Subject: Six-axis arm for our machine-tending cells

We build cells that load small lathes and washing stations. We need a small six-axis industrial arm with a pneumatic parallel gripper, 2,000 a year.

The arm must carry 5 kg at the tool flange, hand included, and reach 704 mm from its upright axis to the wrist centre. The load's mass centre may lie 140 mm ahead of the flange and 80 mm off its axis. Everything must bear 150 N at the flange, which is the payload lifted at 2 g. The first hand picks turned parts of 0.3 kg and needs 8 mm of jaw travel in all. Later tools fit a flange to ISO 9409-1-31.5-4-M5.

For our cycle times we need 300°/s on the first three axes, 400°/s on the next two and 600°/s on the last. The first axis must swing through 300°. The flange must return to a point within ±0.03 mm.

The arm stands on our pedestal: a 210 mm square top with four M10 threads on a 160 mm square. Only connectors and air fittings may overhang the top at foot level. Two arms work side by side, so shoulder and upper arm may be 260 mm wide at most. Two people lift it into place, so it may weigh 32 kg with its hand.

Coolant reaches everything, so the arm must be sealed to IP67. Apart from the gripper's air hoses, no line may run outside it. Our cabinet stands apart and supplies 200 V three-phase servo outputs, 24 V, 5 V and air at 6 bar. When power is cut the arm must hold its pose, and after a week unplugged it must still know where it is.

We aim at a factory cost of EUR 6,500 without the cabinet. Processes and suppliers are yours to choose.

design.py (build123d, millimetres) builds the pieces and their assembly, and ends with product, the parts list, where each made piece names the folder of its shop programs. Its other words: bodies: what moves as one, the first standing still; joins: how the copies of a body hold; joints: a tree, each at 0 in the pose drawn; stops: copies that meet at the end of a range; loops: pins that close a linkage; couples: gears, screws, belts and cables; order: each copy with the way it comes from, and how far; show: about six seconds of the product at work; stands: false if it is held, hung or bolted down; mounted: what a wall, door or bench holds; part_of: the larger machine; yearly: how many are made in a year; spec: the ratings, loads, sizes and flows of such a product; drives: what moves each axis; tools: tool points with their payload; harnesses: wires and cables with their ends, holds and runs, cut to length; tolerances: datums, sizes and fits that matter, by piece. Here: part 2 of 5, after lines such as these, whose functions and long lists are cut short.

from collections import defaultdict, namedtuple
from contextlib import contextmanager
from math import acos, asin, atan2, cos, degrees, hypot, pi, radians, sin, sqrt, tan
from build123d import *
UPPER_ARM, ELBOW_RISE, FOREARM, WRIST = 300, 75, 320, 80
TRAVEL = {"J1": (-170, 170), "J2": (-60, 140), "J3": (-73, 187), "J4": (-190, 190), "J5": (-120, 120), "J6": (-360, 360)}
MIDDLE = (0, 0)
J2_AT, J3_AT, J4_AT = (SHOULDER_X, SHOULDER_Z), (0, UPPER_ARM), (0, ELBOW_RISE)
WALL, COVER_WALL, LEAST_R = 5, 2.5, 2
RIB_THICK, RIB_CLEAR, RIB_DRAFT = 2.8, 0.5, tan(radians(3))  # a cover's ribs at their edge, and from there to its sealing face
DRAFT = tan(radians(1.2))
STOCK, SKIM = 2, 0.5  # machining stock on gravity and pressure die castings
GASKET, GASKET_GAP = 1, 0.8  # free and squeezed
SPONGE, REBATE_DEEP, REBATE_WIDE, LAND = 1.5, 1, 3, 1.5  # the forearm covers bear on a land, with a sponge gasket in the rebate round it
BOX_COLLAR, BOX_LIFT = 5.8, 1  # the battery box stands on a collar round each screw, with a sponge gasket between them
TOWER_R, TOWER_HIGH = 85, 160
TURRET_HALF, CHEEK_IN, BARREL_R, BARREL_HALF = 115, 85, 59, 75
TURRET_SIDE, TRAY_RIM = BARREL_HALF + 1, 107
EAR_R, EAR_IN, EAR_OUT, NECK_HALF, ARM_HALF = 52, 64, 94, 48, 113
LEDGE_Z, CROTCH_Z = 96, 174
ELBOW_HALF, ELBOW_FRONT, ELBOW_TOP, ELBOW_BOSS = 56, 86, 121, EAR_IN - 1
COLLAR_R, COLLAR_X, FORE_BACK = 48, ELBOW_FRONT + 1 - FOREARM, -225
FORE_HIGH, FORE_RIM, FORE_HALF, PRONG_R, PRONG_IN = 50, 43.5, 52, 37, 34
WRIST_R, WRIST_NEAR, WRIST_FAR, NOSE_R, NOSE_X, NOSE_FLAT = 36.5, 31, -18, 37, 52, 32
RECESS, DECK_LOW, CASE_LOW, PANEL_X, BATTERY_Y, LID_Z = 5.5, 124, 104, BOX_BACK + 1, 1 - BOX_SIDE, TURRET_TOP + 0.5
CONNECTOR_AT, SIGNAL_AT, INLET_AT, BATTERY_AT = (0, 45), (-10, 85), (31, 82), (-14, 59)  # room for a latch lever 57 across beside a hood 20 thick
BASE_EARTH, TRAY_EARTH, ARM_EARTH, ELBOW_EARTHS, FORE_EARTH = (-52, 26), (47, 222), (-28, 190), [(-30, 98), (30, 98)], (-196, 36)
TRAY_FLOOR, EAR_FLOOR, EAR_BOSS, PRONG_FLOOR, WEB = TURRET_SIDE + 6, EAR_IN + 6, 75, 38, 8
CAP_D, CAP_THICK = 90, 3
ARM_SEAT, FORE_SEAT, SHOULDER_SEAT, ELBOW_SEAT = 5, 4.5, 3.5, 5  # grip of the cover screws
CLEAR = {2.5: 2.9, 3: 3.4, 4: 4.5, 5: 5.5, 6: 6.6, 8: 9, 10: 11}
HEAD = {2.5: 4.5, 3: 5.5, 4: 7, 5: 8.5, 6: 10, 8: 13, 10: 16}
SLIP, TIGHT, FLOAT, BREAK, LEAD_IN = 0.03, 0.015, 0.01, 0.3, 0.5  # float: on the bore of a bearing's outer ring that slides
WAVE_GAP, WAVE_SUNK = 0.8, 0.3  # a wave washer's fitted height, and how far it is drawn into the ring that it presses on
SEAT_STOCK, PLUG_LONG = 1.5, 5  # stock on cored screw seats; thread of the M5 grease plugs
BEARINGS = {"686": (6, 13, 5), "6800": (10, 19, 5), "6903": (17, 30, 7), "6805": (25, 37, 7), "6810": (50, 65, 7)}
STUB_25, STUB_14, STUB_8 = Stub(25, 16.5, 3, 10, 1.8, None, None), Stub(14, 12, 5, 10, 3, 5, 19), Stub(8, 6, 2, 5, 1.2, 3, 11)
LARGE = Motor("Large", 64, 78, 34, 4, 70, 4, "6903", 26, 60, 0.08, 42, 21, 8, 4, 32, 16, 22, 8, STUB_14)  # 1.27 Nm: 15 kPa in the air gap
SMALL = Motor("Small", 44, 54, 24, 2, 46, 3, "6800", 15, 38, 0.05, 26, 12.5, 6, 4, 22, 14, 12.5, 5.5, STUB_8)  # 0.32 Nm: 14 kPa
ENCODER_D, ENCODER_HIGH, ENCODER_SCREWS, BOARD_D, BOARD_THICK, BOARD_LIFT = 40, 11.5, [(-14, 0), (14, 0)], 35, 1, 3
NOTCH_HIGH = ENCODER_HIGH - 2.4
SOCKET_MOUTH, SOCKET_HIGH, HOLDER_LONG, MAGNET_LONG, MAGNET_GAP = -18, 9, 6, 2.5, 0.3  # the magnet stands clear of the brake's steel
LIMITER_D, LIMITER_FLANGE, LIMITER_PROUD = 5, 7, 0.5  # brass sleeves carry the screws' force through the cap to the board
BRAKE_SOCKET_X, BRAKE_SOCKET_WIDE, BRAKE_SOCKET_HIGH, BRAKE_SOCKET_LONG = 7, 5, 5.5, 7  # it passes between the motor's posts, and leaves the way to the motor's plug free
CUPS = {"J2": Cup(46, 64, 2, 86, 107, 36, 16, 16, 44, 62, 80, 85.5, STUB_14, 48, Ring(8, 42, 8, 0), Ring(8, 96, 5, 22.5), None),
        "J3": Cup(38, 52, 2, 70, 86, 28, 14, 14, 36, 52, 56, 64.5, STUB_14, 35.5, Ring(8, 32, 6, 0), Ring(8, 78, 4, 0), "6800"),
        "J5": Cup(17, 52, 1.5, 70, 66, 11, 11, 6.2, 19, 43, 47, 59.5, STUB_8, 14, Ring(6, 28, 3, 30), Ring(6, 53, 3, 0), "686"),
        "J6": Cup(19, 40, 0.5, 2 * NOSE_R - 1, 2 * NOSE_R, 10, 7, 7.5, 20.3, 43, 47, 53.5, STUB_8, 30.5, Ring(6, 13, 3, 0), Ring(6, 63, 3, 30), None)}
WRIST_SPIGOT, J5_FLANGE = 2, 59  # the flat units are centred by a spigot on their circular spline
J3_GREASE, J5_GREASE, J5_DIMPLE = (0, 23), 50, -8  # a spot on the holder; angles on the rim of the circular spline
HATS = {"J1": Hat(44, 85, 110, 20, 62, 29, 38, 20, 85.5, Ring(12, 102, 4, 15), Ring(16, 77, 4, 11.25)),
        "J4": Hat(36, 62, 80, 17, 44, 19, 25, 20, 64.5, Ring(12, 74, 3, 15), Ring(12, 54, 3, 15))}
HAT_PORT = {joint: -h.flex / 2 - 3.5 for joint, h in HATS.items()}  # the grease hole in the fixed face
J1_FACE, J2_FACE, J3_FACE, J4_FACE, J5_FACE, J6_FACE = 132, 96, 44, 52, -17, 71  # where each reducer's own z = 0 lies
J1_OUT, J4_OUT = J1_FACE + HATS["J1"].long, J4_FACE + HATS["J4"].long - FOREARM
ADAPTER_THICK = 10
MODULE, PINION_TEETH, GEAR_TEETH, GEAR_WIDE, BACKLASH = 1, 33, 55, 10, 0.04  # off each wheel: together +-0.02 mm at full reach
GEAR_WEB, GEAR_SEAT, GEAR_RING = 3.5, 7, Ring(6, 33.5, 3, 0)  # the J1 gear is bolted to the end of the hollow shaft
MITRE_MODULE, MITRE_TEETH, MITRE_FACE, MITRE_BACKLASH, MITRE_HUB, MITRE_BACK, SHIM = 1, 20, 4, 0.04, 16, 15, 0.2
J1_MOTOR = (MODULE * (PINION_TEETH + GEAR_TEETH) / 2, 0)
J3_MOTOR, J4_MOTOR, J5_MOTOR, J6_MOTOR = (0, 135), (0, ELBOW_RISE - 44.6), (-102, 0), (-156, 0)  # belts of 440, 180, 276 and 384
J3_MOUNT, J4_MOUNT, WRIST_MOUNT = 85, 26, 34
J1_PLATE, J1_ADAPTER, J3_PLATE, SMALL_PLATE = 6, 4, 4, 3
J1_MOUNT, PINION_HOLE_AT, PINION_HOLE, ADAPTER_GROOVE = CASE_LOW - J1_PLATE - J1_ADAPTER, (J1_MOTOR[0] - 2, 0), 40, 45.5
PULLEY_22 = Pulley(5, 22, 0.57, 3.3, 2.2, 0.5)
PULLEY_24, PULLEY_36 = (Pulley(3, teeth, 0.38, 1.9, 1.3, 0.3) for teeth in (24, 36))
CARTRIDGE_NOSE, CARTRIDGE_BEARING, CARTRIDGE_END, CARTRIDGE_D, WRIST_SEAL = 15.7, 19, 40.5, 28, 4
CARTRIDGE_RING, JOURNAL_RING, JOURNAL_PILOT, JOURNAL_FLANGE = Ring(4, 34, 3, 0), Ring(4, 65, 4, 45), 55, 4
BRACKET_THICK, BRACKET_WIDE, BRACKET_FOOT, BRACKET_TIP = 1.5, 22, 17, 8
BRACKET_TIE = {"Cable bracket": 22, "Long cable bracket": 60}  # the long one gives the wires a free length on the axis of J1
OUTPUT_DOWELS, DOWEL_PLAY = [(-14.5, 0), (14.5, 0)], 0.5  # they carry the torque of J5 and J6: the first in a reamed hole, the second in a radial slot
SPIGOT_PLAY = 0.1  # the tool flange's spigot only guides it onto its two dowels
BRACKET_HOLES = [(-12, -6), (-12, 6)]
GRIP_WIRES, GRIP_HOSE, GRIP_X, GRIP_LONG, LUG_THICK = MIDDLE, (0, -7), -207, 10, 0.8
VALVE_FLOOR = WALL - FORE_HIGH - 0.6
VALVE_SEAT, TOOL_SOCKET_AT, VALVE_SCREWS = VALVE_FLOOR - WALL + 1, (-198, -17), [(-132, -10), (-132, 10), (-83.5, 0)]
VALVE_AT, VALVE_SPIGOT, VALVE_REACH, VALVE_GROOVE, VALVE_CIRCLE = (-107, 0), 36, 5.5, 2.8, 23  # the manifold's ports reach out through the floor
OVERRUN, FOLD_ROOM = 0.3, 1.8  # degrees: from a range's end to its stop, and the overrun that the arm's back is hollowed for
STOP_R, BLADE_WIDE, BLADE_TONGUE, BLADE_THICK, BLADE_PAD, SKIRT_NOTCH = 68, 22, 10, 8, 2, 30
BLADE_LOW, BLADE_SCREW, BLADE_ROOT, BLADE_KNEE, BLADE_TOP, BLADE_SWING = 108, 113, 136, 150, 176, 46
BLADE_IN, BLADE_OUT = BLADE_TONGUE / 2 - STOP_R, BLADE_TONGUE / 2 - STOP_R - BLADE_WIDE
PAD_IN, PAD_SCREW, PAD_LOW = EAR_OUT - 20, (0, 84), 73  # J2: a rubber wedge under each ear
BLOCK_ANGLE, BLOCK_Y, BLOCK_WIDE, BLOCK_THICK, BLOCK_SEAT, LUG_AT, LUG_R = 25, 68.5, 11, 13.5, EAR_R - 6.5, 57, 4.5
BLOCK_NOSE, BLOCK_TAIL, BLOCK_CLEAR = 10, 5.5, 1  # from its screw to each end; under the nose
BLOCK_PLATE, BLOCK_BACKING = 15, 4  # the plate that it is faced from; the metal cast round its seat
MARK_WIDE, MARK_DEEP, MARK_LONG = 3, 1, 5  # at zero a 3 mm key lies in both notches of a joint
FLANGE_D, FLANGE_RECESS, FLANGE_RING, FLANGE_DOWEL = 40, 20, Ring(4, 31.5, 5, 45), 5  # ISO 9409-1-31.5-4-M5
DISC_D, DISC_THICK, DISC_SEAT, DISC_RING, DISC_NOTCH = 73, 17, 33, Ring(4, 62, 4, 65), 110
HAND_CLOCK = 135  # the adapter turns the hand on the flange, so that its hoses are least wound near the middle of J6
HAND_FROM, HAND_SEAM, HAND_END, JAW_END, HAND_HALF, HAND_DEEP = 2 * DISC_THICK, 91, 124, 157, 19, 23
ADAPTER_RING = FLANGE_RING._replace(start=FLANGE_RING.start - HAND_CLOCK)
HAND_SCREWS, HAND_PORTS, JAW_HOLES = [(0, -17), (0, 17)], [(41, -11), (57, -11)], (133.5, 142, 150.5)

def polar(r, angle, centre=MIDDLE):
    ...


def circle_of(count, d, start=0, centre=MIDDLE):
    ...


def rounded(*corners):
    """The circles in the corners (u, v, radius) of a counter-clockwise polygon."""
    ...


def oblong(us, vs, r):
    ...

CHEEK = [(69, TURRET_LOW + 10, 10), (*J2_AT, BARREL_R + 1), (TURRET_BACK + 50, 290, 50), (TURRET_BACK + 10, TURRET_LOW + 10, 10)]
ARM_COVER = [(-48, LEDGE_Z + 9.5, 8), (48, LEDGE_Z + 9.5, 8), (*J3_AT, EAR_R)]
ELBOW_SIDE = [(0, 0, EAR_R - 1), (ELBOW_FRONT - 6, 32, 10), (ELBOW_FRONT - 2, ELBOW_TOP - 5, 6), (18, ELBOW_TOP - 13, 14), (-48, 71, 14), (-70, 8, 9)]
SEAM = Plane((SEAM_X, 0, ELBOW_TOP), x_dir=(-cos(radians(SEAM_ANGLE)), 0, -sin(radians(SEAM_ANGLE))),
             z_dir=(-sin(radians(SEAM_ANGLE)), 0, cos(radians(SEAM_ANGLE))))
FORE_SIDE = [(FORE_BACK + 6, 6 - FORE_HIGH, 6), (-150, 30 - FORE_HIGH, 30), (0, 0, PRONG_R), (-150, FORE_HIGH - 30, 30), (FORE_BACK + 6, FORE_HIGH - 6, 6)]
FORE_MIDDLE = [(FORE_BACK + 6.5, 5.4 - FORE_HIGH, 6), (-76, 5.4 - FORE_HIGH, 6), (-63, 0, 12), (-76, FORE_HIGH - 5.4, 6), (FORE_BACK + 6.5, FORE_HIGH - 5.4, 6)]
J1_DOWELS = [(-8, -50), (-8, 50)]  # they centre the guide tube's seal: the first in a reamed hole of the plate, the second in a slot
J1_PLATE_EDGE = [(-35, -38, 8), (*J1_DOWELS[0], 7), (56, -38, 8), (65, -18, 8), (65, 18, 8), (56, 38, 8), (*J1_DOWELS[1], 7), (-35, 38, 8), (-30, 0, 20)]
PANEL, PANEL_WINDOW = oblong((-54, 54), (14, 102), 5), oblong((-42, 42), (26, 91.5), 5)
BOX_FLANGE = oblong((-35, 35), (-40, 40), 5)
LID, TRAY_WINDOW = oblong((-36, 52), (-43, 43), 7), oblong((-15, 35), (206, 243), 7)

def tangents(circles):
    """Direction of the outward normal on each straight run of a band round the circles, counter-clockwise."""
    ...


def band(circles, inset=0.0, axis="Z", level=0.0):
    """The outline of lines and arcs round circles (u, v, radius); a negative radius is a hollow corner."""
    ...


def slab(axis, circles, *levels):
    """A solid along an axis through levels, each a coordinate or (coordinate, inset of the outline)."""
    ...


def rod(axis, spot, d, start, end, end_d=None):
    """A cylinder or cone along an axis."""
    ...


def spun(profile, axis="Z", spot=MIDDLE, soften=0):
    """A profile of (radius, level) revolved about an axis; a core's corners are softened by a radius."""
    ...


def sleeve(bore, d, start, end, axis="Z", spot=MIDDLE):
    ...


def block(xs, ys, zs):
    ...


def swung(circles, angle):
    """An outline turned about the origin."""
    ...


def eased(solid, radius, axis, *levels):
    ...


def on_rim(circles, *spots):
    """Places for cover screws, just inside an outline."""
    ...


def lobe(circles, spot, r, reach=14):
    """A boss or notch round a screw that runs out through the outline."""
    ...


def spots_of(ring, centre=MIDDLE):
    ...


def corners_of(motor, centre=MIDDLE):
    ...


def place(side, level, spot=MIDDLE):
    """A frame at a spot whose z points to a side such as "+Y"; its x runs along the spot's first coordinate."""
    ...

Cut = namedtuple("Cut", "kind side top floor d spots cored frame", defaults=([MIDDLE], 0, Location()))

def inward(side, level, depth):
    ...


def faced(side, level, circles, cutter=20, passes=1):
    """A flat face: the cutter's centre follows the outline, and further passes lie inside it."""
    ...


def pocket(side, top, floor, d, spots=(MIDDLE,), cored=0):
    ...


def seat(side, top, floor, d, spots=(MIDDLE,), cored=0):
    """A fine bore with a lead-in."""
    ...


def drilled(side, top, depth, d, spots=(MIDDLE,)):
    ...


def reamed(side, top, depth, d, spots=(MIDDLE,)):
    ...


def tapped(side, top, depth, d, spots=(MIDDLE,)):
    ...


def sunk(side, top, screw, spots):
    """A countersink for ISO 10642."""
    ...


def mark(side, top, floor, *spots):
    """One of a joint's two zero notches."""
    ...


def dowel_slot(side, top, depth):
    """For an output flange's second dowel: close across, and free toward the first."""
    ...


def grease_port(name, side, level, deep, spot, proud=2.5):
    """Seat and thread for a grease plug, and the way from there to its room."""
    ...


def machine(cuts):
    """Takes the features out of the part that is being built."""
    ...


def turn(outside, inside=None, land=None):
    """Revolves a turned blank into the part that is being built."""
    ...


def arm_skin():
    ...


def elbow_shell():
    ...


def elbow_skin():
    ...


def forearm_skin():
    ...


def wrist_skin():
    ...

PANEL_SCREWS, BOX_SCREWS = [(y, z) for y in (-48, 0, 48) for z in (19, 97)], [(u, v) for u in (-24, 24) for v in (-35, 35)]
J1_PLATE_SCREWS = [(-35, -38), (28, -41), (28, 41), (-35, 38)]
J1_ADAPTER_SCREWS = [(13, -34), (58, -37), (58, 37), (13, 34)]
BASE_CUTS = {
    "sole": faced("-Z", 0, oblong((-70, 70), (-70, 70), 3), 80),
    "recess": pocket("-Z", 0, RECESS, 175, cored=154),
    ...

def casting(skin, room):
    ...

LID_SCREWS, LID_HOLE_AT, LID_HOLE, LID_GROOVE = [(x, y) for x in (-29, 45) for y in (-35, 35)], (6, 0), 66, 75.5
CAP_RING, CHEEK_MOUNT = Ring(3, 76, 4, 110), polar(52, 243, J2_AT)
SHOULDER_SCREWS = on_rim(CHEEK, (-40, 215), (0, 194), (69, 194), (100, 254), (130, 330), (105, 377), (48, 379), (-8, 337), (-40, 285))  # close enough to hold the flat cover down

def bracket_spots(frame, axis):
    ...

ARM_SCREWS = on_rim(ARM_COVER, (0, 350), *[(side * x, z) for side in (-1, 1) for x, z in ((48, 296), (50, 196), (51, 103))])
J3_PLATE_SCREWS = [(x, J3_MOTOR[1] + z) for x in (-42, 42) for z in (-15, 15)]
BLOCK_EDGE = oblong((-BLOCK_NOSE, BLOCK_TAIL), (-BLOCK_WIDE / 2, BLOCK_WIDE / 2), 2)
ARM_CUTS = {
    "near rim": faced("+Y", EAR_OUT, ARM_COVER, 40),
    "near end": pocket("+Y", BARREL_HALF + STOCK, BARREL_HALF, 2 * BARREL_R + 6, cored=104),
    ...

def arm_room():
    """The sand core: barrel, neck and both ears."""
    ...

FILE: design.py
def make_upper_arm():
    with BuildPart() as arm:
        add(casting(arm_skin(), arm_room()))
        machine(ARM_CUTS.values())
    return arm.part


def make_j2_buffer():
    """Seen from the arm's right side; at the ends of the range its slopes lie flat on the turret's front and back edges."""
    slopes = [normal + radians(end) for normal, end in zip(tangents(CHEEK), (TRAVEL["J2"][1] + OVERRUN, TRAVEL["J2"][0] - OVERRUN))]
    front, back = ([((BARREL_R + 1 - z * sin(slope)) / cos(slope), z) for z in (PAD_LOW, LEDGE_Z - 6.5)] for slope in slopes)
    with BuildPart() as buffer:
        with BuildSketch() as wedge:
            Polygon(*back[::-1], *front, (front[1][0], LEDGE_Z + front[1][0] * DRAFT), (0, LEDGE_Z), (back[1][0], LEDGE_Z - back[1][0] * DRAFT), align=None)
            fillet(wedge.vertices().filter_by(lambda corner: abs(corner.X) > 1), 1.5)
            with Locations(PAD_SCREW):
                Circle(3.85, mode=Mode.SUBTRACT)  # it grips its 8 mm screw
        extrude(amount=EAR_OUT - PAD_IN)
    return buffer.part


# ================================================================ elbow housing
ELBOW_RIM = oblong((0, 168), (-ELBOW_HALF, ELBOW_HALF), 5)  # in the plane of the seam
ELBOW_SCREWS = [(u, side * y) for side in (-1, 1) for u, y in ((13, ELBOW_HALF - 5), (100, ELBOW_HALF - 5), (159, ELBOW_HALF / 2))]  # the rear pair
ELBOW_RIBS = [[(u, side * (ELBOW_HALF - 5), RIB_THICK / 2) for side in (-1, 1)] for u in (11, 20)]  # they hold the cover's front edge down on the gasket
J4_PLATE_SCREWS = [(side * y, z) for side in (-1, 1) for y, z in ((28, 53), (34, 78))]
ELBOW_MOUNTS = [(28, 62), (65, 38), (57, 62), (53, 98)]
CRADLE_SIDE = [(46, 48.5, -6), (ELBOW_HALF + 4, 40, 3), (ELBOW_HALF + 4, ELBOW_TOP + 4, 3)]
J4_CRADLE = [(*J4_AT, HATS["J4"].flange / 2 + 1.5 + WALL), *CRADLE_SIDE, *[(-y, z, r) for y, z, r in CRADLE_SIDE[::-1]]]  # the wall round the reducer's well
ELBOW_CUTS = {
    "seam": faced("+Z", 0, ELBOW_RIM, 50)._replace(frame=SEAM.location),
    "cover": tapped("+Z", 0, 8, 4, ELBOW_SCREWS)._replace(frame=SEAM.location),
    "front": faced("+X", ELBOW_FRONT, oblong((-42, 42), (34, 110), 3), 63),
    "well": pocket("+X", ELBOW_FRONT, J4_FACE + 2, HATS["J4"].flange + 2, [J4_AT], 42),
    "seat": seat("+X", J4_FACE + 2, J4_FACE, HATS["J4"].spline, [J4_AT], 42),
    "J4": drilled("+X", J4_FACE, WEB + 1, CLEAR[3], spots_of(HATS["J4"].fixing, J4_AT)),
    "posts": pocket("-X", J4_MOUNT + SMALL_PLATE - STOCK, J4_MOUNT + SMALL_PLATE, 12, [*J4_PLATE_SCREWS, *ELBOW_EARTHS]),
    "plate and earth": tapped("-X", J4_MOUNT + SMALL_PLATE, 8, 4, [*J4_PLATE_SCREWS, *ELBOW_EARTHS]),
    "J4 screw seats": pocket("-X", J4_FACE - WEB - STOCK, J4_FACE - WEB, 6.5, spots_of(HATS["J4"].fixing, J4_AT)),
    "near boss": pocket("+Y", ELBOW_BOSS + STOCK, ELBOW_BOSS, 2 * EAR_R + 4, cored=72),
    "web": pocket("+Y", J3_FACE + 3, J3_FACE + 1.5, 72),
    "pilot": seat("+Y", J3_FACE + 1.5, J3_FACE, CUPS["J3"].hub),
    "J3": drilled("+Y", J3_FACE, WEB + 1, CLEAR[6], spots_of(CUPS["J3"].output)),
    "near mounts": tapped("+Y", ELBOW_HALF, 5, 4, ELBOW_MOUNTS),
    "blanked mount": tapped("+Y", ELBOW_HALF, 7, 5, [(80, 94)]),
    "far boss": pocket("-Y", -ELBOW_BOSS - STOCK, -ELBOW_BOSS, 2 * EAR_R + 4, cored=60),
    "bearing": seat("-Y", -ELBOW_BOSS, 12 - ELBOW_BOSS, BEARINGS["6810"][1] - TIGHT, cored=60),
    "J3 screw seats": pocket("-Y", J3_FACE - WEB - STOCK, J3_FACE - WEB, 11, spots_of(CUPS["J3"].output)),
    **grease_port("J4 grease", "-Y", 1 - ELBOW_HALF, ELBOW_HALF + HAT_PORT["J4"] - 0.5, (J4_FACE - WEB / 2, ELBOW_RISE)),
    "J4 grease riser": drilled("+X", J4_FACE, WEB / 2, 3, [(HAT_PORT["J4"], ELBOW_RISE)]),
    "J3 zero": mark("-Y", -ELBOW_BOSS, MARK_LONG - 1 - ELBOW_BOSS, *(polar(EAR_R + out, BLOCK_ANGLE) for out in (0.5, 2))),
    "J4 zero": mark("+Z", ELBOW_TOP + 2, ELBOW_TOP + 1 - MARK_DEEP, (ELBOW_FRONT - MARK_LONG, 0), (ELBOW_FRONT + 1, 0)),
    "top mounts": tapped("+Z", ELBOW_TOP + 1, 9, 4, [(58, -40), (58, 40)]),
}


def elbow_room():
    """The sand core: motor room, wells for the J3 and J4 reducers, and the cable bore."""
    back = J4_FACE - WEB
    with BuildPart() as room:
        inner = ELBOW_HALF - WALL
        faced_side = [(min(x, ELBOW_FRONT - r), z, r) for x, z, r in ELBOW_SIDE]
        add(eased(slab("Y", faced_side, (-inner, WALL), (inner, WALL)), 1.5, "Y", -inner, inner))
        add(eased(slab("X", J4_CRADLE, back, ELBOW_FRONT + 14), 3, "X", back), mode=Mode.SUBTRACT)
        add(slab("Z", oblong((back + 4, ELBOW_FRONT + 14), (-WALL / 2, WALL / 2), LEAST_R), -EAR_R, ELBOW_RISE), mode=Mode.SUBTRACT)  # a rib under the cradle
        add(rod("X", J4_AT, 64, back - SEAT_STOCK, back + 1, 67), mode=Mode.SUBTRACT)
        add([rod("Y", MIDDLE, 80, J3_FACE - WEB - SEAT_STOCK, 60, 86), rod("Y", MIDDLE, 76, -47, -60, 84)], mode=Mode.SUBTRACT)
        add([rod("Y", spot, 10, inner - 5, inner + 1, 14) for spot in ELBOW_MOUNTS[:2]], mode=Mode.SUBTRACT)
        add([SEAM * slab("Z", lobe(ELBOW_RIM, spot, 4.5), -13, 4) for spot in ELBOW_SCREWS], mode=Mode.SUBTRACT)
        add([rod("X", spot, 9, J4_MOUNT + SMALL_PLATE - STOCK, back + 1, 11) for spot in (*J4_PLATE_SCREWS, *ELBOW_EARTHS)], mode=Mode.SUBTRACT)
        add(spun([(0, back - 3), (21, back - 3), (21, J4_FACE + 4), (39, J4_FACE + 4), (39, 110), (0, 110)], "X", J4_AT, LEAST_R))
        add([rod("Y", MIDDLE, 73, J3_FACE + 3, 80, 75), spun([(0, -46), (34, -46), (30, -50), (30, -80), (0, -80)], "Y")])
    return room.part


def make_elbow_housing():
    with BuildPart() as elbow:
        add(casting(elbow_skin(), elbow_room()))
        machine(ELBOW_CUTS.values())
    return elbow.part


# ================================================================ forearm
FORE_SCREWS = on_rim(FORE_SIDE, (33, 0), *[(x, side * z) for side in (-1, 1) for x, z in ((16, 28), (-18, 34), (-56, 37), (-117, 43), (-217, 45))])
WRIST_PLATE_SCREWS = [(x, z) for x in (-15, 15) for z in (-30, 30)]
WRIST_POSTS = {side: [(at[0] + x, z) for x, z in WRIST_PLATE_SCREWS] for side, at in (("-Y", J5_MOTOR), ("+Y", J6_MOTOR))}
EXHAUST, *PORTS = circle_of(5, VALVE_CIRCLE, 0, VALVE_AT)
VALVE_PORTS, SPARE_PORTS = [PORTS[2], PORTS[1]], PORTS[::3]  # the rear pair: the folded hand stays clear of their hoses
FORE_CUTS = {
    "collar": pocket("-X", COLLAR_X - STOCK, COLLAR_X, 2 * COLLAR_R + 4, cored=16),
    "seat": seat("-X", COLLAR_X, J4_OUT, HATS["J4"].flange, cored=16),
    "tube": seat("-X", J4_OUT, J4_OUT + 2, 32, cored=16),
    "grip": pocket("-X", J4_OUT + 2, GRIP_X + GRIP_LONG / 2 + 0.5, 21, cored=16),
    "J4": tapped("-X", J4_OUT, 7, 3, spots_of(HATS["J4"].output)),
    "seats": pocket("-Z", -FORE_HIGH - 1, VALVE_SEAT, 9, VALVE_SCREWS),
    "socket seat": pocket("-Z", -FORE_HIGH - 1, VALVE_SEAT, 20, [TOOL_SOCKET_AT]),
    "manifold": seat("-Z", -FORE_HIGH - 0.7, VALVE_FLOOR + 0.5, VALVE_SPIGOT, [VALVE_AT]),
    "valve": drilled("-Z", -FORE_HIGH - 1, WALL + 2, CLEAR[4], VALVE_SCREWS),
    "socket": tapped("-Z", -FORE_HIGH - 1, 13, 10, [TOOL_SOCKET_AT]),
    "J5 zero": mark("-Z", -PRONG_R - 1, MARK_DEEP - PRONG_R, (0, PRONG_IN - 1), (0, PRONG_IN + MARK_LONG - 1)),
}
for side, sign, bore, ring in (("-Y", -1, CUPS["J5"].mouth, CUPS["J5"].fixing), ("+Y", 1, CARTRIDGE_D, CARTRIDGE_RING)):
    FORE_CUTS |= {
        side + " rim": faced(side, sign * FORE_RIM, FORE_SIDE)._replace(d=12, top=sign * (COLLAR_R + 1), spots=[(u, v, r - 4) for u, v, r in FORE_SIDE]),
        side + " floor": pocket(side, sign * FORE_RIM, sign * PRONG_FLOOR, J5_FLANGE + 0.5, cored=24),
        side + " bore": seat(side, sign * PRONG_FLOOR, sign * (PRONG_IN - 2), bore, cored=24),
        side + " ring": tapped(side, PRONG_FLOOR, 6.5, 3, spots_of(ring)) if sign > 0 else drilled(side, -PRONG_FLOOR, 6, CLEAR[3], spots_of(ring)),
        side + " posts": pocket(side, sign * (WRIST_MOUNT + STOCK), sign * WRIST_MOUNT, 10, WRIST_POSTS[side]),
        side + " plate": tapped(side, sign * WRIST_MOUNT, 6, 3, WRIST_POSTS[side]),
        side + " cover": tapped(side, sign * FORE_RIM, 6.5, 3, FORE_SCREWS),
    }
FORE_CUTS["fork"] = Cut("face", "+Z", 44, -44, 20, oblong((-39, 60), (10 - PRONG_IN, PRONG_IN - 10), 1), 1)
FORE_CUTS["J4 zero"] = mark("+Z", COLLAR_R + 1, COLLAR_R - MARK_DEEP, (COLLAR_X - 1, 0), (COLLAR_X + MARK_LONG - 2, 0))
FORE_CUTS["earth post"] = pocket("+Y", WRIST_MOUNT + STOCK, WRIST_MOUNT, 12, [FORE_EARTH])
FORE_CUTS["earth"] = tapped("+Y", WRIST_MOUNT, 10.5, 4, [FORE_EARTH])


def forearm_room():
    """The sand core: motor room and the belt pockets in both prongs."""
    with BuildPart() as room:
        add(slab("Y", FORE_SIDE, (-60, 4), (60, 4)))
        add(block((-72, 50), (-PRONG_FLOOR, PRONG_FLOOR), (-60, 60)), mode=Mode.SUBTRACT)
        add(slab("Y", FORE_MIDDLE, (WALL - PRONG_IN, WALL), (PRONG_IN - WALL, WALL)))
        add(rod("Y", MIDDLE, J5_FLANGE - 2, -PRONG_FLOOR - 1, PRONG_FLOOR + 1), mode=Mode.SUBTRACT)
        add(rod("Y", MIDDLE, CUPS["J5"].mouth - 2 * STOCK, -FORE_RIM, 8 - PRONG_IN))
        for sign, side in ((-1, "-Y"), (1, "+Y")):
            add([slab("Y", lobe(FORE_SIDE, spot, 3.8), sign * 32, sign * 61) for spot in FORE_SCREWS], mode=Mode.SUBTRACT)
            add([slab("Y", lobe(FORE_SIDE, spot, 4.2, 20), sign * 25, sign * (WRIST_MOUNT - 1)) + rod("Y", spot, 7.5, sign * 30, sign * (WRIST_MOUNT + 1))
                 for spot in WRIST_POSTS[side]], mode=Mode.SUBTRACT)
        add(rod("Z", TOOL_SOCKET_AT, 20, -FORE_HIGH, VALVE_SEAT + 8, 15), mode=Mode.SUBTRACT)
        add(slab("Y", lobe(FORE_SIDE, FORE_EARTH, 5.5), 25, WRIST_MOUNT - 1) + rod("Y", FORE_EARTH, 10, 30, WRIST_MOUNT + 1), mode=Mode.SUBTRACT)
        add(rod("X", MIDDLE, 31, FORE_BACK, GRIP_X + GRIP_LONG / 2, 29), mode=Mode.SUBTRACT)
        add(rod("X", MIDDLE, 16, COLLAR_X - 20, GRIP_X + GRIP_LONG))
        add(rod("Z", VALVE_AT, VALVE_SPIGOT + 3, VALVE_FLOOR + 0.5, VALVE_FLOOR - 1.5, VALVE_SPIGOT - 1))  # leads the manifold's O-ring in
    return room.part


def make_forearm():
    with BuildPart() as forearm:
        add(casting(forearm_skin(), forearm_room()))
        machine(FORE_CUTS.values())
    return forearm.part


# ================================================================ wrist body
WRIST_WEB = 3.5
WRIST_CUTS = {
    "far": pocket("-Y", -NOSE_FLAT, WRIST_FAR, 2 * WRIST_R + 0.6),
    "pilot": seat("-Y", WRIST_FAR, J5_FACE, CUPS["J5"].hub),
    "J5": drilled("-Y", J5_FACE, WRIST_WEB + 3, CLEAR[3], spots_of(CUPS["J5"].output)),
    "dowel": reamed("-Y", J5_FACE, WRIST_WEB + 2, 4, OUTPUT_DOWELS[:1]),
    "dowel slot": dowel_slot("-Y", J5_FACE, WRIST_WEB + 2),
    "near": pocket("+Y", WRIST_NEAR + STOCK, WRIST_NEAR, 2 * WRIST_R - 6, cored=31),
    "room": pocket("+Y", WRIST_NEAR, J5_FACE + WRIST_WEB, 34.5, cored=0),
    "bearing": seat("+Y", WRIST_NEAR, WRIST_NEAR - WRIST_SEAL - 7, BEARINGS["6805"][1] - TIGHT, cored=34.5),
    "nose": pocket("+X", NOSE_X + STOCK, NOSE_X, 2 * NOSE_R + 4, cored=38),
    "J6 room": pocket("+X", NOSE_X, PRONG_FLOOR, 42, cored=24),
    "spigot": seat("+X", NOSE_X, NOSE_X - WRIST_SPIGOT - 1, CUPS["J6"].mouth, cored=42),
    "cartridge": seat("+X", PRONG_FLOOR, 9, CARTRIDGE_D, cored=24),
    "cartridge screws": tapped("+X", PRONG_FLOOR, 6.5, 3, spots_of(CARTRIDGE_RING._replace(start=45))),
    "J6": tapped("+X", NOSE_X, 7.5, 3, spots_of(CUPS["J6"].fixing)),
    **grease_port("mitre grease", "-Z", 3 - WRIST_R, 8, MIDDLE, 4),
    **grease_port("J6 grease", "-Y", 2.5 - NOSE_FLAT, 10, (NOSE_X - 7, 0)),
    "J5 zero": mark("-Z", 2 - WRIST_R, 4.5 + MARK_DEEP - WRIST_R, (0, WRIST_NEAR - MARK_LONG + 1), (0, WRIST_NEAR + 1)),
}


def wrist_room():
    """The sand core: the room of the mitre gears."""
    with BuildPart() as room:
        add(spun([(0, -12), (15.5, -12), (15.5, 50), (0, 50)], "Y"))
        add(spun([(0, 0), (12, 0), (12, PRONG_FLOOR + STOCK), (19, PRONG_FLOOR + STOCK), (19, 70), (0, 70)], "X", soften=LEAST_R))
        add(spun([(0, -10), (28, -10), (31, -7), (31, 0), (28.5, 14), (25.5, 17), (0, 17)], "Y") & block((-40, 12), (-20, 30), (-40, 40)))
        plug = WRIST_CUTS["mitre grease plug"]
        add(rod("Z", *plug.spots, 15, plug.top, plug.top + PLUG_LONG, 11), mode=Mode.SUBTRACT)  # a boss for its thread
    return room.part


def make_wrist_body():
    with BuildPart() as wrist:
        add(casting(wrist_skin(), wrist_room()))
        machine(WRIST_CUTS.values())
    return wrist.part


# ================================================================ die-cast covers, each drawn on its own sealing face
Cover = namedtuple("Cover", "edge high bevel radius wall screws screw grip gap ribs", defaults=(GASKET_GAP, ()))  # a cover with no gap bears on a land
COVERS = {"Upper arm": Cover(ARM_COVER, ARM_HALF - EAR_OUT, 11, 5, COVER_WALL, ARM_SCREWS, 4, ARM_SEAT),
          "Forearm": Cover(FORE_SIDE, FORE_HALF - FORE_RIM, 0, 3.5, 2.2, FORE_SCREWS, 3, FORE_SEAT, 0),
          "Shoulder": Cover(CHEEK, TURRET_HALF - TRAY_RIM, 0, 5, COVER_WALL, SHOULDER_SCREWS, 4, SHOULDER_SEAT),
          "Elbow": Cover(ELBOW_RIM, 45, 0, 0, 3, ELBOW_SCREWS, 4, ELBOW_SEAT, ribs=ELBOW_RIBS)}

def dome(cover, wall=0):
    """A cover's outer body or, with its wall, the room inside."""
    low, top = cover.gap - SKIM - bool(wall), cover.high - wall
    if cover is COVERS["Elbow"]:
        body = slab("Y", ELBOW_SIDE, (-60, wall + 0.6), (60, wall + 0.6)) if wall else elbow_shell()
        sides = slab("Z", oblong((-30, 200), (-ELBOW_HALF, ELBOW_HALF), 8), (low, wall + 0.05), (top, wall + top * DRAFT))
        return (SEAM.location.inverse() * body) & sides
    if cover.bevel:
        knee = cover.high - cover.bevel - 0.4 * wall
        body = slab("Z", cover.edge, (low, wall), (knee, wall + 0.3), (top, cover.bevel + 1 + 0.4 * wall))
        return eased(body, cover.radius - wall, "Z", knee, top)
    side = REBATE_WIDE + LAND if wall and not cover.gap else wall
    return eased(slab("Z", cover.edge, (low, side), (top, side + 0.4)), cover.radius - wall, "Z", top)


def cover_casting(cover):
    notch = HEAD[cover.screw] / 2 + 0.7
    with BuildPart() as rough:
        add(dome(cover))
        bosses = [slab("Z", lobe(cover.edge, spot, notch + 2), -2, (cover.high, -0.05 * cover.high)) for spot in cover.screws]
        ribs = [slab("Z", rib, cover.gap + RIB_CLEAR, (cover.high, -RIB_DRAFT * cover.high)) for rib in cover.ribs]
        add(dome(cover, cover.wall).cut(*bosses, *ribs), mode=Mode.SUBTRACT)
        notches = [slab("Z", lobe(cover.edge, spot, notch), cover.grip, (cover.high + 1, -0.03 * cover.high)) for spot in cover.screws]
        add([eased(tool, 0.6, "Z", cover.grip) for tool in notches], mode=Mode.SUBTRACT)
    return rough.part


def cover_cuts(cover):
    rebate = [] if cover.gap else [Cut("rebate", "-Z", 0, REBATE_DEEP, 10, [(u, v, r - REBATE_WIDE + 5) for u, v, r in cover.edge], 1)]
    return [faced("-Z", cover.gap, cover.edge, 40), *rebate, drilled("-Z", cover.gap, cover.grip + 0.5, CLEAR[cover.screw], cover.screws)]


def make_cover(name):
    with BuildPart() as cover:
        add(cover_casting(COVERS[name]))
        machine(cover_cuts(COVERS[name]))
    return cover.part


# ================================================================ flat pieces: outline, thickness, windows and holes (diameter, spots)
Flat = namedtuple("Flat", "edge thick windows holes cuts", defaults=([],))


def slots(spots, d, way, play=1):
    """Slots that let a motor slide each way to tension its belt or set its mesh."""
    return [[(*polar(play, way + 180, spot), d / 2), (*polar(play, way, spot), d / 2)] for spot in spots]


CONNECTOR_SCREWS = [(y, CONNECTOR_AT[1] + z) for y in (-41.5, 41.5) for z in (-16, 16)]  # bulkhead housing size 10B: holes 83 x 32, cut-out 65 x 35
SIGNAL_SCREWS = circle_of(2, 47, 0, SIGNAL_AT)  # D-sub shell B: holes 47, cut-out 41 x 12
BASE_BRACKET = place("-Z", CASE_LOW - J1_PLATE, (-6, 8.5)) * Rot(0, 0, 90)
ELBOW_BRACKETS = [place("-X", J4_MOUNT, (y, ELBOW_RISE)) * Rot(0, 0, turn) for y, turn in ((-28, 180), (28, 0))]  # one for each harness
J1_ADAPTER_EDGE = [(*J1_ADAPTER_SCREWS[0], 6), (*J1_PLATE_SCREWS[1], -5.5), (*J1_ADAPTER_SCREWS[1], 6), (*corners_of(LARGE, J1_MOTOR)[3], 6.5),
                   (*corners_of(LARGE, J1_MOTOR)[0], 6.5), (*J1_ADAPTER_SCREWS[2], 6), (*J1_PLATE_SCREWS[2], -5.5), (*J1_ADAPTER_SCREWS[3], 6), (0, 0, -15)]
FLATS = {
    "Bottom plate": Flat(174, 2, [], [(CLEAR[4], BASE_CUTS["bottom"].spots)]),
    "Connector plate": Flat(PANEL, 4, [oblong((y - wide, y + wide), (z - high, z + high), 2) for (y, z), wide, high in ((CONNECTOR_AT, 32.5, 17.5), (SIGNAL_AT, 20.5, 6))],
                            [(CLEAR[4], PANEL_SCREWS), (10.4, [INLET_AT])], [tapped("+Z", 4, 5.5, 4, CONNECTOR_SCREWS), tapped("+Z", 4, 5.5, 3, SIGNAL_SCREWS)]),
    "Turret lid": Flat(LID, 3, [], [(CLEAR[4], LID_SCREWS)]),
    "J1 stop blade": Flat(rounded((BLADE_OUT, BLADE_LOW, 1.5), (BLADE_IN, BLADE_LOW, 1.5), (BLADE_IN, BLADE_TOP, 1.5), (BLADE_IN - BLADE_TONGUE, BLADE_TOP, 1.5),
                                  (BLADE_IN - BLADE_TONGUE, TOWER_HIGH, 2), (BLADE_OUT, BLADE_KNEE, 2)), BLADE_THICK, [], [],
                          [drilled("-X", BLADE_OUT, BLADE_WIDE + 0.5, CLEAR[4], [(BLADE_SCREW, BLADE_THICK / 2)])]),
    "J3 stop block": Flat(BLOCK_EDGE, BLOCK_PLATE, [], [],
                          [faced("+Z", BLOCK_THICK, BLOCK_EDGE, 40), drilled("+Z", BLOCK_THICK, BLOCK_THICK + 0.5, CLEAR[4]), sunk("+Z", BLOCK_THICK, 4, [MIDDLE]),
                           Cut("slot", "-Z", 0, EAR_R + BLOCK_CLEAR - BLOCK_SEAT, 9, [(-9, -BLOCK_WIDE / 2 - 1), (-9, BLOCK_WIDE / 2 + 1)])]),  # its nose reaches over the elbow's boss
    "Shoulder cap": Flat(CAP_D, CAP_THICK, [], [(CLEAR[4], spots_of(CAP_RING._replace(start=0)))], [sunk("+Z", CAP_THICK, 4, spots_of(CAP_RING._replace(start=0)))]),
    "J1 motor plate": Flat(J1_PLATE_EDGE, J1_PLATE, [], [(CLEAR[5], J1_PLATE_SCREWS), (29, [MIDDLE]), (PINION_HOLE, [PINION_HOLE_AT])],
                           [seat("+Z", J1_PLATE, 2, 35, cored=29), reamed("+Z", J1_PLATE, J1_PLATE + 1, 5, J1_DOWELS[:1]),
                            Cut("slot", "+Z", J1_PLATE, -0.5, 5 + FLOAT, [polar(DOWEL_PLAY, way, J1_DOWELS[1]) for way in (-90, 90)]),
                            tapped("+Z", J1_PLATE, J1_PLATE + 1.5, 4, J1_ADAPTER_SCREWS), tapped("+Z", J1_PLATE, J1_PLATE + 1.2, 3, bracket_spots(BASE_BRACKET, "Z"))]),
    "J1 motor adapter": Flat(J1_ADAPTER_EDGE, J1_ADAPTER, slots(J1_ADAPTER_SCREWS, CLEAR[4], 0, 0.5), [(CLEAR[4], corners_of(LARGE, J1_MOTOR)), (32, [J1_MOTOR])],
                             [seat("+Z", J1_ADAPTER, -0.5, LARGE.pilot, [J1_MOTOR], 32), sunk("+Z", J1_ADAPTER, 4, corners_of(LARGE, J1_MOTOR)),
                              Cut("groove", "+Z", J1_ADAPTER, J1_ADAPTER - 1.15, ADAPTER_GROOVE - 2, [PINION_HOLE_AT], ADAPTER_GROOVE + 2)]),
    "J3 motor plate": Flat(oblong((-48.5, 48.5), (-31.5, 31.5), 13), J3_PLATE, slots([(x, z - J3_MOTOR[1]) for x, z in J3_PLATE_SCREWS], CLEAR[4], 90),
                           [(LARGE.pilot + 0.3, [MIDDLE]), (CLEAR[4], corners_of(LARGE))], [sunk("+Z", J3_PLATE, 4, corners_of(LARGE))]),
    "J4 motor plate": Flat([(-16, 14, 7), (16, 14, 7), (28, 53, 6), (34, 78, 6), (25, 83, 6), (14, 86, 3), (*J4_AT, -10.5),  # open at the top, to come off the harness
                            (-14, 86, 3), (-25, 83, 6), (-34, 78, 6), (-28, 53, 6)], SMALL_PLATE,
                           slots(J4_PLATE_SCREWS, CLEAR[4], 90), [(SMALL.pilot + 0.3, [J4_MOTOR]), (CLEAR[3], corners_of(SMALL, J4_MOTOR))],
                           [sunk("+Z", SMALL_PLATE, 3, corners_of(SMALL, J4_MOTOR)),
                            tapped("+Z", SMALL_PLATE, 4.5, 3, [spot for frame in ELBOW_BRACKETS for spot in bracket_spots(frame, "X")])]),
    "Wrist motor plate": Flat(oblong((-23, 23), (-35, 35), 5), SMALL_PLATE, slots(WRIST_PLATE_SCREWS, CLEAR[3], 0),
                              [(SMALL.pilot + 0.3, [MIDDLE]), (CLEAR[3], corners_of(SMALL))], [sunk("+Z", SMALL_PLATE, 3, corners_of(SMALL))]),
    "Bottom gasket": Flat(174, GASKET, [], [(154, [MIDDLE]), (CLEAR[4], BASE_CUTS["bottom"].spots)]),
    "Connector gasket": Flat(PANEL, GASKET, [PANEL_WINDOW], [(CLEAR[4], PANEL_SCREWS)]),
    "Battery gasket": Flat(BOX_FLANGE, SPONGE, [oblong((-30, 30), (-30, 30), 12)], [(BOX_COLLAR + 0.2, BOX_SCREWS)]),
}


def flat_blank(flat):
    with BuildSketch() as blank:
        add(Face(band(flat.edge))) if isinstance(flat.edge, list) else Circle(flat.edge / 2)
        for window in flat.windows:
            add(Face(band(window)), mode=Mode.SUBTRACT)
        for d, spots in flat.holes:
            with Locations(*spots):
                Circle(d / 2, mode=Mode.SUBTRACT)
    return blank.sketch


def make_flat(name):
    with BuildPart() as flat:
        extrude(flat_blank(FLATS[name]), FLATS[name].thick)
        machine(FLATS[name].cuts)
    return flat.part


def make_gasket(name):
    cover = COVERS[name]
    with BuildPart() as gasket:
        with BuildSketch():
            add(Face(band(cover.edge, 0.3)))
            add(Face(band(cover.edge, 4)).cut(*(Face(band(lobe(cover.edge, spot, cover.screw / 2 + 2.3))) for spot in cover.screws)), mode=Mode.SUBTRACT)
            with Locations(*cover.screws):
                Circle(CLEAR[cover.screw] / 2, mode=Mode.SUBTRACT)
        extrude(amount=GASKET)
    return gasket.part


def make_forearm_gasket():
    """Closed-cell EPDM sponge, squeezed by a third: too soft to bow the cover between its screws."""
    with BuildPart() as gasket:
        with BuildSketch():
            add(Face(band(FORE_SIDE, 0.2)))
            add(Face(band(FORE_SIDE, REBATE_WIDE)), mode=Mode.SUBTRACT)
        extrude(amount=SPONGE)
    return gasket.part


def tongue(start, waist):
    """The bracket's outline from a level to its tip, with a waist for the tie."""
    side = [(start, BRACKET_WIDE / 2), (waist - 12, BRACKET_WIDE / 2), (waist - 4, 3.5), (waist + 4, 3.5), (waist + 5, 5.5), (waist + BRACKET_TIP, 5.5)]
    return [(u, -v) for u, v in side] + side[::-1]


def make_cable_bracket(name):
    t, high = BRACKET_THICK, BRACKET_TIE[name] + BRACKET_TIP
    with BuildPart() as bracket:
        with BuildSketch(Plane.XZ) as bent:
            Polygon((-BRACKET_FOOT, 0), (t, 0), (t, high), (0, high), (0, t), (-BRACKET_FOOT, t), align=None)
            fillet(bent.vertices().sort_by_distance((0, t, 0))[0], t)
            fillet(bent.vertices().sort_by_distance((t, 0, 0))[0], 2 * t)
        extrude(amount=BRACKET_WIDE, both=True)
        with BuildSketch(Plane.ZY):
            Polygon(*tongue(-1, BRACKET_TIE[name]), align=None)
        extrude(amount=BRACKET_FOOT + 1, both=True, mode=Mode.INTERSECT)
        machine([drilled("+Z", t, t, CLEAR[3], BRACKET_HOLES)])
    return bracket.part


# ================================================================ servo motors: z = 0 is the mounting face, the shaft points to +z
def housing_long(m):
    return m.front + 2 * m.overhang + m.stack + 2


def shield_end(m):
    return housing_long(m) + BEARINGS[m.bearing][2]


def motor_long(m):
    return shield_end(m) + m.brake


def brake_hub(m):
    return -shield_end(m) - m.stub.long


def brake_mouth(m):
    return BRAKE_SOCKET_X, (m.side + BRAKE_SOCKET_HIGH) / 2, -shield_end(m) - BRAKE_SOCKET_LONG


def shaft_tail(m):
    return HOLDER_LONG - motor_long(m) - BOARD_LIFT + MAGNET_GAP


def motor_corners(m):
    half, cut = m.side / 2, m.clip / sqrt(2) - m.side / 2
    return [(half, -cut), (half, cut), (cut, half), (-cut, half), (-half, cut), (-half, -cut), (-cut, -half), (cut, -half)]


def motor_section(m, start, end):
    with BuildSketch(Plane.XY.offset(start)) as section:
        Polygon(*motor_corners(m), align=None)
    extrude(section.sketch, end - start)


def housing_cuts(m):
    """The front bearing slides in its seat, on a wave washer."""
    back, (d, outer, wide) = -housing_long(m), BEARINGS[m.bearing]
    return [Cut("spigot", "+Z", m.pilot_high, 0, m.pilot - SLIP, cored=m.clip + 8), tapped("+Z", 0, 2.5 * m.screw, m.screw, corners_of(m)),
            pocket("-Z", back, -m.front, m.stator - 3, cored=d + 3), seat("-Z", back, -m.front - m.overhang, m.stator, cored=m.stator - 3),
            seat("-Z", -m.front, wide + WAVE_GAP - m.front, outer + FLOAT, cored=d + 3), seat("+Z", m.pilot_high, -1.5, m.lip, cored=d + 3),
            tapped("-Z", back, 2.5 * m.screw, m.screw, corners_of(m)), drilled("+Y", m.side / 2, 6, 3, [(0, -m.front - 2)])]


def make_motor_housing(m):
    with BuildPart() as housing:
        motor_section(m, -housing_long(m), m.pilot_high)
        machine(housing_cuts(m))
    return housing.part


def shield_cuts(m):
    """The rear bearing locates the shaft: its outer ring lies between a lip of the shield and the brake."""
    _, outer, wide = BEARINGS[m.bearing]
    top = 2 - housing_long(m)
    return [Cut("spigot", "+Z", top, top - 2, m.stator - SLIP, cored=m.clip + 8), pocket("+Z", top, -shield_end(m) - 0.7, outer - 4),
            drilled("+Z", top - 2, wide + 0.5, CLEAR[m.screw], corners_of(m)), seat("-Z", -shield_end(m), top - 2, outer + FLOAT, cored=outer - 4)]


def make_end_shield(m):
    with BuildPart() as shield:
        motor_section(m, -shield_end(m), 2 - housing_long(m))
        machine(shield_cuts(m))
    return shield.part


def make_stator(m):
    top = -m.front - m.overhang
    with BuildPart() as stator:
        turn([top - m.stack, (m.stator + m.shrink, top)], [top - m.stack, (m.gap, top)])  # shrunk in: still tight 100 K over the room
        add(sleeve(m.gap + 2, m.stator - 4, top - m.stack - m.overhang + 1, -m.front - 1))
    return stator.part


def make_rotor(m):
    top = -m.front - m.overhang
    with BuildPart() as rotor:
        add(sleeve(m.core, m.gap - 1, top - m.stack, top))
        with PolarLocations(0, 8):
            add(block((m.gap / 2 - 2.5, m.gap), (-0.5, 0.5), (top - m.stack, top)), mode=Mode.SUBTRACT)
    return rotor.part


def make_brake(m):
    """Drawn released, with the coil's JST GH 2 socket on its side; armature, springs and coil are one body with it."""
    top, back = -shield_end(m), -motor_long(m)
    with BuildPart() as brake:
        motor_section(m, back, top)
        with BuildSketch(Plane(brake_mouth(m))):
            Rectangle(BRAKE_SOCKET_WIDE, BRAKE_SOCKET_HIGH)
        extrude(amount=BRAKE_SOCKET_LONG)
        with BuildSketch(Plane(brake_mouth(m))):
            Rectangle(4, 4.4)
        extrude(amount=3.5, mode=Mode.SUBTRACT)
        add([rod("Z", spot, 5, back, back - BOARD_LIFT) for spot in ENCODER_SCREWS])
        add([rod("Z", MIDDLE, m.stub.d + m.stub.key + 3, top, back), rod("Z", MIDDLE, m.stator - 3, top - 1.5, top - 3.7)], mode=Mode.SUBTRACT)
        add(rod("Z", MIDDLE, BEARINGS[m.bearing][1] - 3.5, top, top - 5), mode=Mode.SUBTRACT)
        add([rod("Z", spot, CLEAR[m.screw], top, back) for spot in corners_of(m)], mode=Mode.SUBTRACT)
        add([rod("Z", spot, 2.5, back - BOARD_LIFT, back + 8) for spot in ENCODER_SCREWS], mode=Mode.SUBTRACT)
    return brake.part


def make_brake_hub(m):
    top = -shield_end(m)
    with BuildPart() as hub:
        with BuildSketch(Plane.XY.offset(top - 0.5)):
            RegularPolygon(m.flats / 2, 6, major_radius=False)
            Circle(m.stub.d / 2, mode=Mode.SUBTRACT)
        extrude(amount=-4)
        add(sleeve(m.stub.d, m.stub.d + m.stub.key + 2, brake_hub(m), top))
        keyway(m.stub, brake_hub(m), top)
    return hub.part


def make_brake_disc(m):
    """It slides on the hub's hexagon, so the armature can press it on the end plate."""
    with BuildPart() as disc:
        with BuildSketch(Plane.XY.offset(-shield_end(m) - 1.6)):
            Circle(m.stator / 2 - 2.5)
            RegularPolygon(m.flats / 2 + SLIP, 6, major_radius=False, mode=Mode.SUBTRACT)
        extrude(amount=-2)
    return disc.part


def make_motor_socket(m):
    """Micro-Fit 2x2 for the three phases and the earth lead that is welded to the stator's iron."""
    side = m.side / 2
    with BuildPart() as socket:
        add(block((-4.5, 4.5), (side, side + SOCKET_HIGH), (SOCKET_MOUTH, -5)))
        add(block((-3.5, 3.5), (side + 1, side + SOCKET_HIGH - 1), (SOCKET_MOUTH, SOCKET_MOUTH + 6.5)), mode=Mode.SUBTRACT)
        add(rod("Y", (0, -m.front - 2), 2.9, side, m.stator / 2 - 2))
    return socket.part


def encoder_notch():
    """The way through the cap's wall for the plug."""
    with BuildPart() as notch:
        with BuildSketch(Plane.XZ.offset(-14)):
            Polygon((-7.3, 0), (7.3, 0), (6.8, NOTCH_HIGH), (-6.8, NOTCH_HIGH), align=None)
        extrude(amount=-8)
    return notch.part


def make_encoder_cap():
    wall, top, boss = 1.5, ENCODER_HIGH, ENCODER_HIGH - 4
    with BuildPart() as cap:
        add(eased(rod("Z", MIDDLE, ENCODER_D, 0, top, ENCODER_D - 0.5), 2.2, "Z", top))
        add(eased(rod("Z", MIDDLE, ENCODER_D - 2 * wall, 0, top - wall, ENCODER_D - 2 * wall - 0.4), 0.8, "Z", top - wall), mode=Mode.SUBTRACT)
        add([rod("Z", spot, LIMITER_D + 2, boss, top - wall + 0.5, LIMITER_D + 2.2) for spot in ENCODER_SCREWS])
        add([rod("Z", spot, LIMITER_D, boss, top, LIMITER_D - 0.07) for spot in ENCODER_SCREWS], mode=Mode.SUBTRACT)
        add(encoder_notch(), mode=Mode.SUBTRACT)
    return cap.part


def make_limiter():
    board, top = BOARD_LIFT + BOARD_THICK, ENCODER_HIGH + LIMITER_PROUD
    with BuildPart() as limiter:
        add([sleeve(2.7, LIMITER_D, board, top), sleeve(2.7, LIMITER_FLANGE, ENCODER_HIGH, top)])
    return limiter.part


def make_encoder_board():
    with BuildPart() as board:
        with BuildSketch():
            Circle(BOARD_D / 2)
            with Locations(*ENCODER_SCREWS):
                Circle(1.35, mode=Mode.SUBTRACT)
        extrude(amount=BOARD_THICK)
    return board.part


Turned = namedtuple("Turned", "outside inside cuts keyway land", defaults=(None, [], None, None))


def keyseat(stub, shoulder):
    middle, half = shoulder + stub.long / 2, (stub.key_long - stub.key) / 2
    return Cut("slot", "+X", stub.d / 2 + 0.1, stub.d / 2 - stub.sunk, stub.key, [(0, middle - half), (0, middle + half)])


def stub_end(stub, shoulder):
    """The step of a keyed shaft end; it stops short of its hub, so that the end bolt clamps."""
    return stub.d - 0.01, shoulder + stub.long - 0.2


def stub_cuts(stub, shoulder):
    return [keyseat(stub, shoulder), tapped("+Z", stub_end(stub, shoulder)[1], 2 * stub.bolt + 2, stub.bolt)]


def motor_shaft(m):
    d, tail = BEARINGS[m.bearing][0] + 0.005, shaft_tail(m)
    return Turned([tail, (m.stub.d + 0.012, 0.3 - shield_end(m)), (d, -housing_long(m)), (m.core - SLIP, -m.front), (d, m.shoulder), stub_end(m.stub, m.shoulder)],
                  None, [pocket("-Z", tail, tail + 3.5, 4), keyseat(m.stub, brake_hub(m)), *stub_cuts(m.stub, m.shoulder)])


def tip_d(pulley):
    return pulley.pitch * pulley.teeth / pi - 2 * pulley.cord


def set_screw_holes(d, level, bore, screw):
    return [tapped(side, inward(side, 0, -d / 2), (d - bore) / 2 + 1.5, screw, [(0, level)]) for side in ("-X", "+Y")]


J3_SHOULDER, J5_SHOULDER = J3_MOUNT + LARGE.shoulder + 0.6 - J3_FACE, CARTRIDGE_END + J5_FACE
INPUT_BEARING, INPUT_SEAL = {"J3": 40.5, "J5": 17.5}, {"J3": (20, 30, 4), "J5": (12, 19, 3)}
END_FLOAT = 0.2  # the holder's bearing locates an input shaft; its pilot bearing slides, clear of its seat's floor
MITRE_FRONT, SPACER_FROM, SPACER_TO = MITRE_BACK - STUB_8.long, CARTRIDGE_BEARING + 5, CARTRIDGE_END - 5
TURNED = {
    "Large motor shaft": motor_shaft(LARGE),
    "Small motor shaft": motor_shaft(SMALL),
    "Magnet holder": Turned([-3, (4 - 2 * SLIP, 0), (STUB_8.d - 0.2, HOLDER_LONG)], None, [pocket("+Z", HOLDER_LONG, HOLDER_LONG - MAGNET_LONG, 6.1)]),  # steel would short the field
    "J3 input shaft": Turned([9 + END_FLOAT, (10.01, 14 + END_FLOAT), (12.5, 23.5), (14 - SLIP, 35.5), (20.01, INPUT_BEARING["J3"]), (17.005, J3_SHOULDER), stub_end(STUB_14, J3_SHOULDER)],
                             None, [keyseat(STUB_14, 23.5), *stub_cuts(STUB_14, J3_SHOULDER)]),
    "J5 input shaft": Turned([1.2 + END_FLOAT, (6.005, 6.2 + END_FLOAT), (7.5, 8), (8 - SLIP, 14), (12.01, INPUT_BEARING["J5"]), (10.005, J5_SHOULDER), stub_end(STUB_8, J5_SHOULDER)],
                             None, [keyseat(STUB_8, 8), *stub_cuts(STUB_8, J5_SHOULDER)]),
    "Mitre shaft": Turned([MITRE_FRONT + 0.2, (STUB_8.d - 0.01, MITRE_BACK + SHIM), (12.01, CARTRIDGE_BEARING), (10.005, CARTRIDGE_END - 0.3), stub_end(STUB_8, CARTRIDGE_END)],
                          None, [keyseat(STUB_8, MITRE_FRONT), tapped("-Z", MITRE_FRONT + 0.2, 8, STUB_8.bolt), *stub_cuts(STUB_8, CARTRIDGE_END)]),
    "Mitre spacer": Turned([SPACER_FROM, (12.8, SPACER_TO)], [SPACER_FROM, (10.1, SPACER_TO)]),  # the end bolt clamps both inner rings through it
    "J2 motor adapter": Turned([44.2, (CUPS["J2"].mouth - SLIP, 46), (CUPS["J2"].flange, 46 + ADAPTER_THICK), (86 - SLIP, 59)], [44.2, (LARGE.pilot, 46 + ADAPTER_THICK), (81, 59)],
                               [drilled("-Z", 46, ADAPTER_THICK + 0.5, CLEAR[5], spots_of(CUPS["J2"].fixing)), pocket("-Z", 44.2, 49, 7.5, corners_of(LARGE)),
                                drilled("-Z", 49, 7.5, CLEAR[4], corners_of(LARGE))]),
    "J3 bearing holder": Turned([36.2, (CUPS["J3"].mouth - SLIP, 38), (CUPS["J3"].flange, 46), (36, 48.5)], [36.2, (30 - TIGHT, 47.5), (25, 48.5)],
                                [drilled("+Z", 46, 8.5, CLEAR[4], spots_of(CUPS["J3"].fixing)), tapped("+Z", 46, 11.5, 5, [J3_GREASE])]),
    "J5 bearing holder": Turned([14.4, (23, 19.3), (CUPS["J5"].mouth - SLIP, PRONG_FLOOR + J5_FACE), (J5_FLANGE, J5_SHOULDER)], [14.4, (19 - TIGHT, 22.5), (15, J5_SHOULDER)],
                                [drilled("+Z", J5_SHOULDER, 3, CLEAR[3], spots_of(CUPS["J5"].fixing))]),
    "Mitre cartridge": Turned([CARTRIDGE_NOSE, (25 - TIGHT, WRIST_NEAR - WRIST_SEAL + 0.1), (CARTRIDGE_D - SLIP, PRONG_FLOOR), (40, CARTRIDGE_END)],
                              [CARTRIDGE_NOSE, (19 + FLOAT, SPACER_FROM), (14.5, SPACER_TO - WAVE_GAP), (19 + FLOAT, CARTRIDGE_END)],
                              [drilled("+Z", CARTRIDGE_END, 3, CLEAR[3], spots_of(CARTRIDGE_RING))], land=CARTRIDGE_D - SLIP),
    "Cable journal": Turned([-JOURNAL_FLANGE, (74, 0), (JOURNAL_PILOT - SLIP, 11.7), (50 - TIGHT, 19)], [-JOURNAL_FLANGE, (43, 19)],
                            [drilled("-Z", -JOURNAL_FLANGE, JOURNAL_FLANGE + 0.5, CLEAR[4], spots_of(JOURNAL_RING))], land=JOURNAL_PILOT - SLIP),
    "J4 guide tube": Turned([-25.5, (18, 36), (32 - SLIP, 38)], [-25.5, (15, 38)]),
    "J1 pinion": Turned([0, (MODULE * (PINION_TEETH + 2), STUB_14.long)], [0, (14, STUB_14.long)], [], STUB_14),
    "J1 gear": Turned([0, (MODULE * (GEAR_TEETH + 2), GEAR_WIDE), (46, 13)], [0, (41, GEAR_WEB), (28, GEAR_SEAT), (HATS["J1"].shaft, 13)],
                      [drilled("-Z", GEAR_WEB, GEAR_SEAT - GEAR_WEB + 0.5, 3.2, spots_of(GEAR_RING))]),
    "Pulley 22-5M": Turned([0, (39, 1.5), (tip_d(PULLEY_22), STUB_14.long)], [0, (14, STUB_14.long)], [], STUB_14),
    "Pulley 24-3M": Turned([0, (12.5, 0.5), (26, 1.5), (tip_d(PULLEY_24), 8.5)], [0, (8, STUB_8.long), (12, 8.5)], [], STUB_8),
    "Pulley 24-3M driven": Turned([0, (26, 1.5), (tip_d(PULLEY_24), 8), (12.5, 8.5)], [0, (12, 8.5 - STUB_8.long), (8, 8.5)], [], STUB_8),
    "Pulley 36-3M": Turned([0, (35, 8), (38, 9), (tip_d(PULLEY_36), STUB_25.long)], [0, (STUB_25.d, STUB_25.long)], set_screw_holes(35, 4, STUB_25.d, 3), STUB_25),
    "Tool flange": Turned([J6_FACE - WRIST - 2, (7 - SPIGOT_PLAY, J6_FACE - WRIST), (FLANGE_D - 0.02, 0)], None,
                          [seat("+Z", 0, -6, FLANGE_RECESS), drilled("+Z", -6, 3.5, CLEAR[3], spots_of(CUPS["J6"].output)),
                           reamed("-Z", J6_FACE - WRIST, 4, 4, OUTPUT_DOWELS[:1]), dowel_slot("-Z", J6_FACE - WRIST, 4),
                           tapped("+Z", 0, 11, 5, spots_of(FLANGE_RING)), reamed("+Z", 0, 5, FLANGE_DOWEL, [(0, FLANGE_RING.circle / 2)]),
                           mark("-Z", J6_FACE - WRIST, J6_FACE - WRIST + 3, (0, -FLANGE_D / 2 - 0.5), (0, -FLANGE_D / 2 - 2))]),
    "Flange disc": Turned([-2.5, (FLANGE_RECESS - SLIP, 0), (DISC_D, DISC_THICK)], [-2.5, (12, DISC_THICK - 3), (FLANGE_RECESS, DISC_THICK)],
                          [pocket("+Z", DISC_THICK, 9, 9, spots_of(ADAPTER_RING)), drilled("+Z", 9, 9.5, CLEAR[5], spots_of(ADAPTER_RING)),
                           tapped("+Z", DISC_THICK, 12, 4, spots_of(DISC_RING)), reamed("-Z", 0, 6, FLANGE_DOWEL, [polar(FLANGE_RING.circle / 2, 90 - HAND_CLOCK)]),
                           mark("+X", DISC_D / 2, DISC_D / 2 - MARK_DEEP, (0, 4.5), (0, 11.5))._replace(frame=Rot(0, 0, DISC_NOTCH))]),
    "Gripper disc": Turned([DISC_THICK - 2.5, (FLANGE_RECESS - SLIP, DISC_THICK), (DISC_D, HAND_FROM), (12 - SLIP, HAND_FROM + 2)], None,
                           [pocket("-Z", DISC_THICK, HAND_FROM - 8, 7.5, HAND_SCREWS), drilled("+Z", HAND_FROM, 8.5, CLEAR[4], HAND_SCREWS),
                            pocket("+Z", HAND_FROM, DISC_SEAT, 7.5, spots_of(DISC_RING)), drilled("+Z", DISC_SEAT, DISC_THICK, CLEAR[4], spots_of(DISC_RING))]),
}


def keyway(stub, start, end):
    add(block((0, stub.d / 2 + stub.key - stub.sunk + 0.2), (-stub.key / 2, stub.key / 2), (start, end)), mode=Mode.SUBTRACT)


def make_turned(name):
    piece = TURNED[name]
    with BuildPart() as part:
        turn(piece.outside, piece.inside, piece.land)
        machine(piece.cuts)
        if piece.keyway:
            keyway(piece.keyway, piece.outside[0], piece.outside[-1][1])
    return part.part

def toothed(name, pulley):
    """Diameter, start and end of a pulley's teeth."""
    steps = TURNED[name].outside[1:]
    return next((d, start, end) for (_, start), (d, end) in zip(steps, steps[1:]) if d == tip_d(pulley))


def pulley_rim(pulley):
    """The HTD outline: a round groove between two rounded tips for each tooth."""
    tips, bottom = tip_d(pulley) / 2 - pulley.tip, tip_d(pulley) / 2 - pulley.deep + pulley.groove / 2
    half = degrees(asin((pulley.groove / 2 + pulley.tip + 0.02) / tips))
    tooth = [(*polar(tips, -half), pulley.tip), (bottom, 0, -pulley.groove / 2), (*polar(tips, half), pulley.tip)]
    return [circle for k in range(pulley.teeth) for circle in swung(tooth, 360 * k / pulley.teeth)]
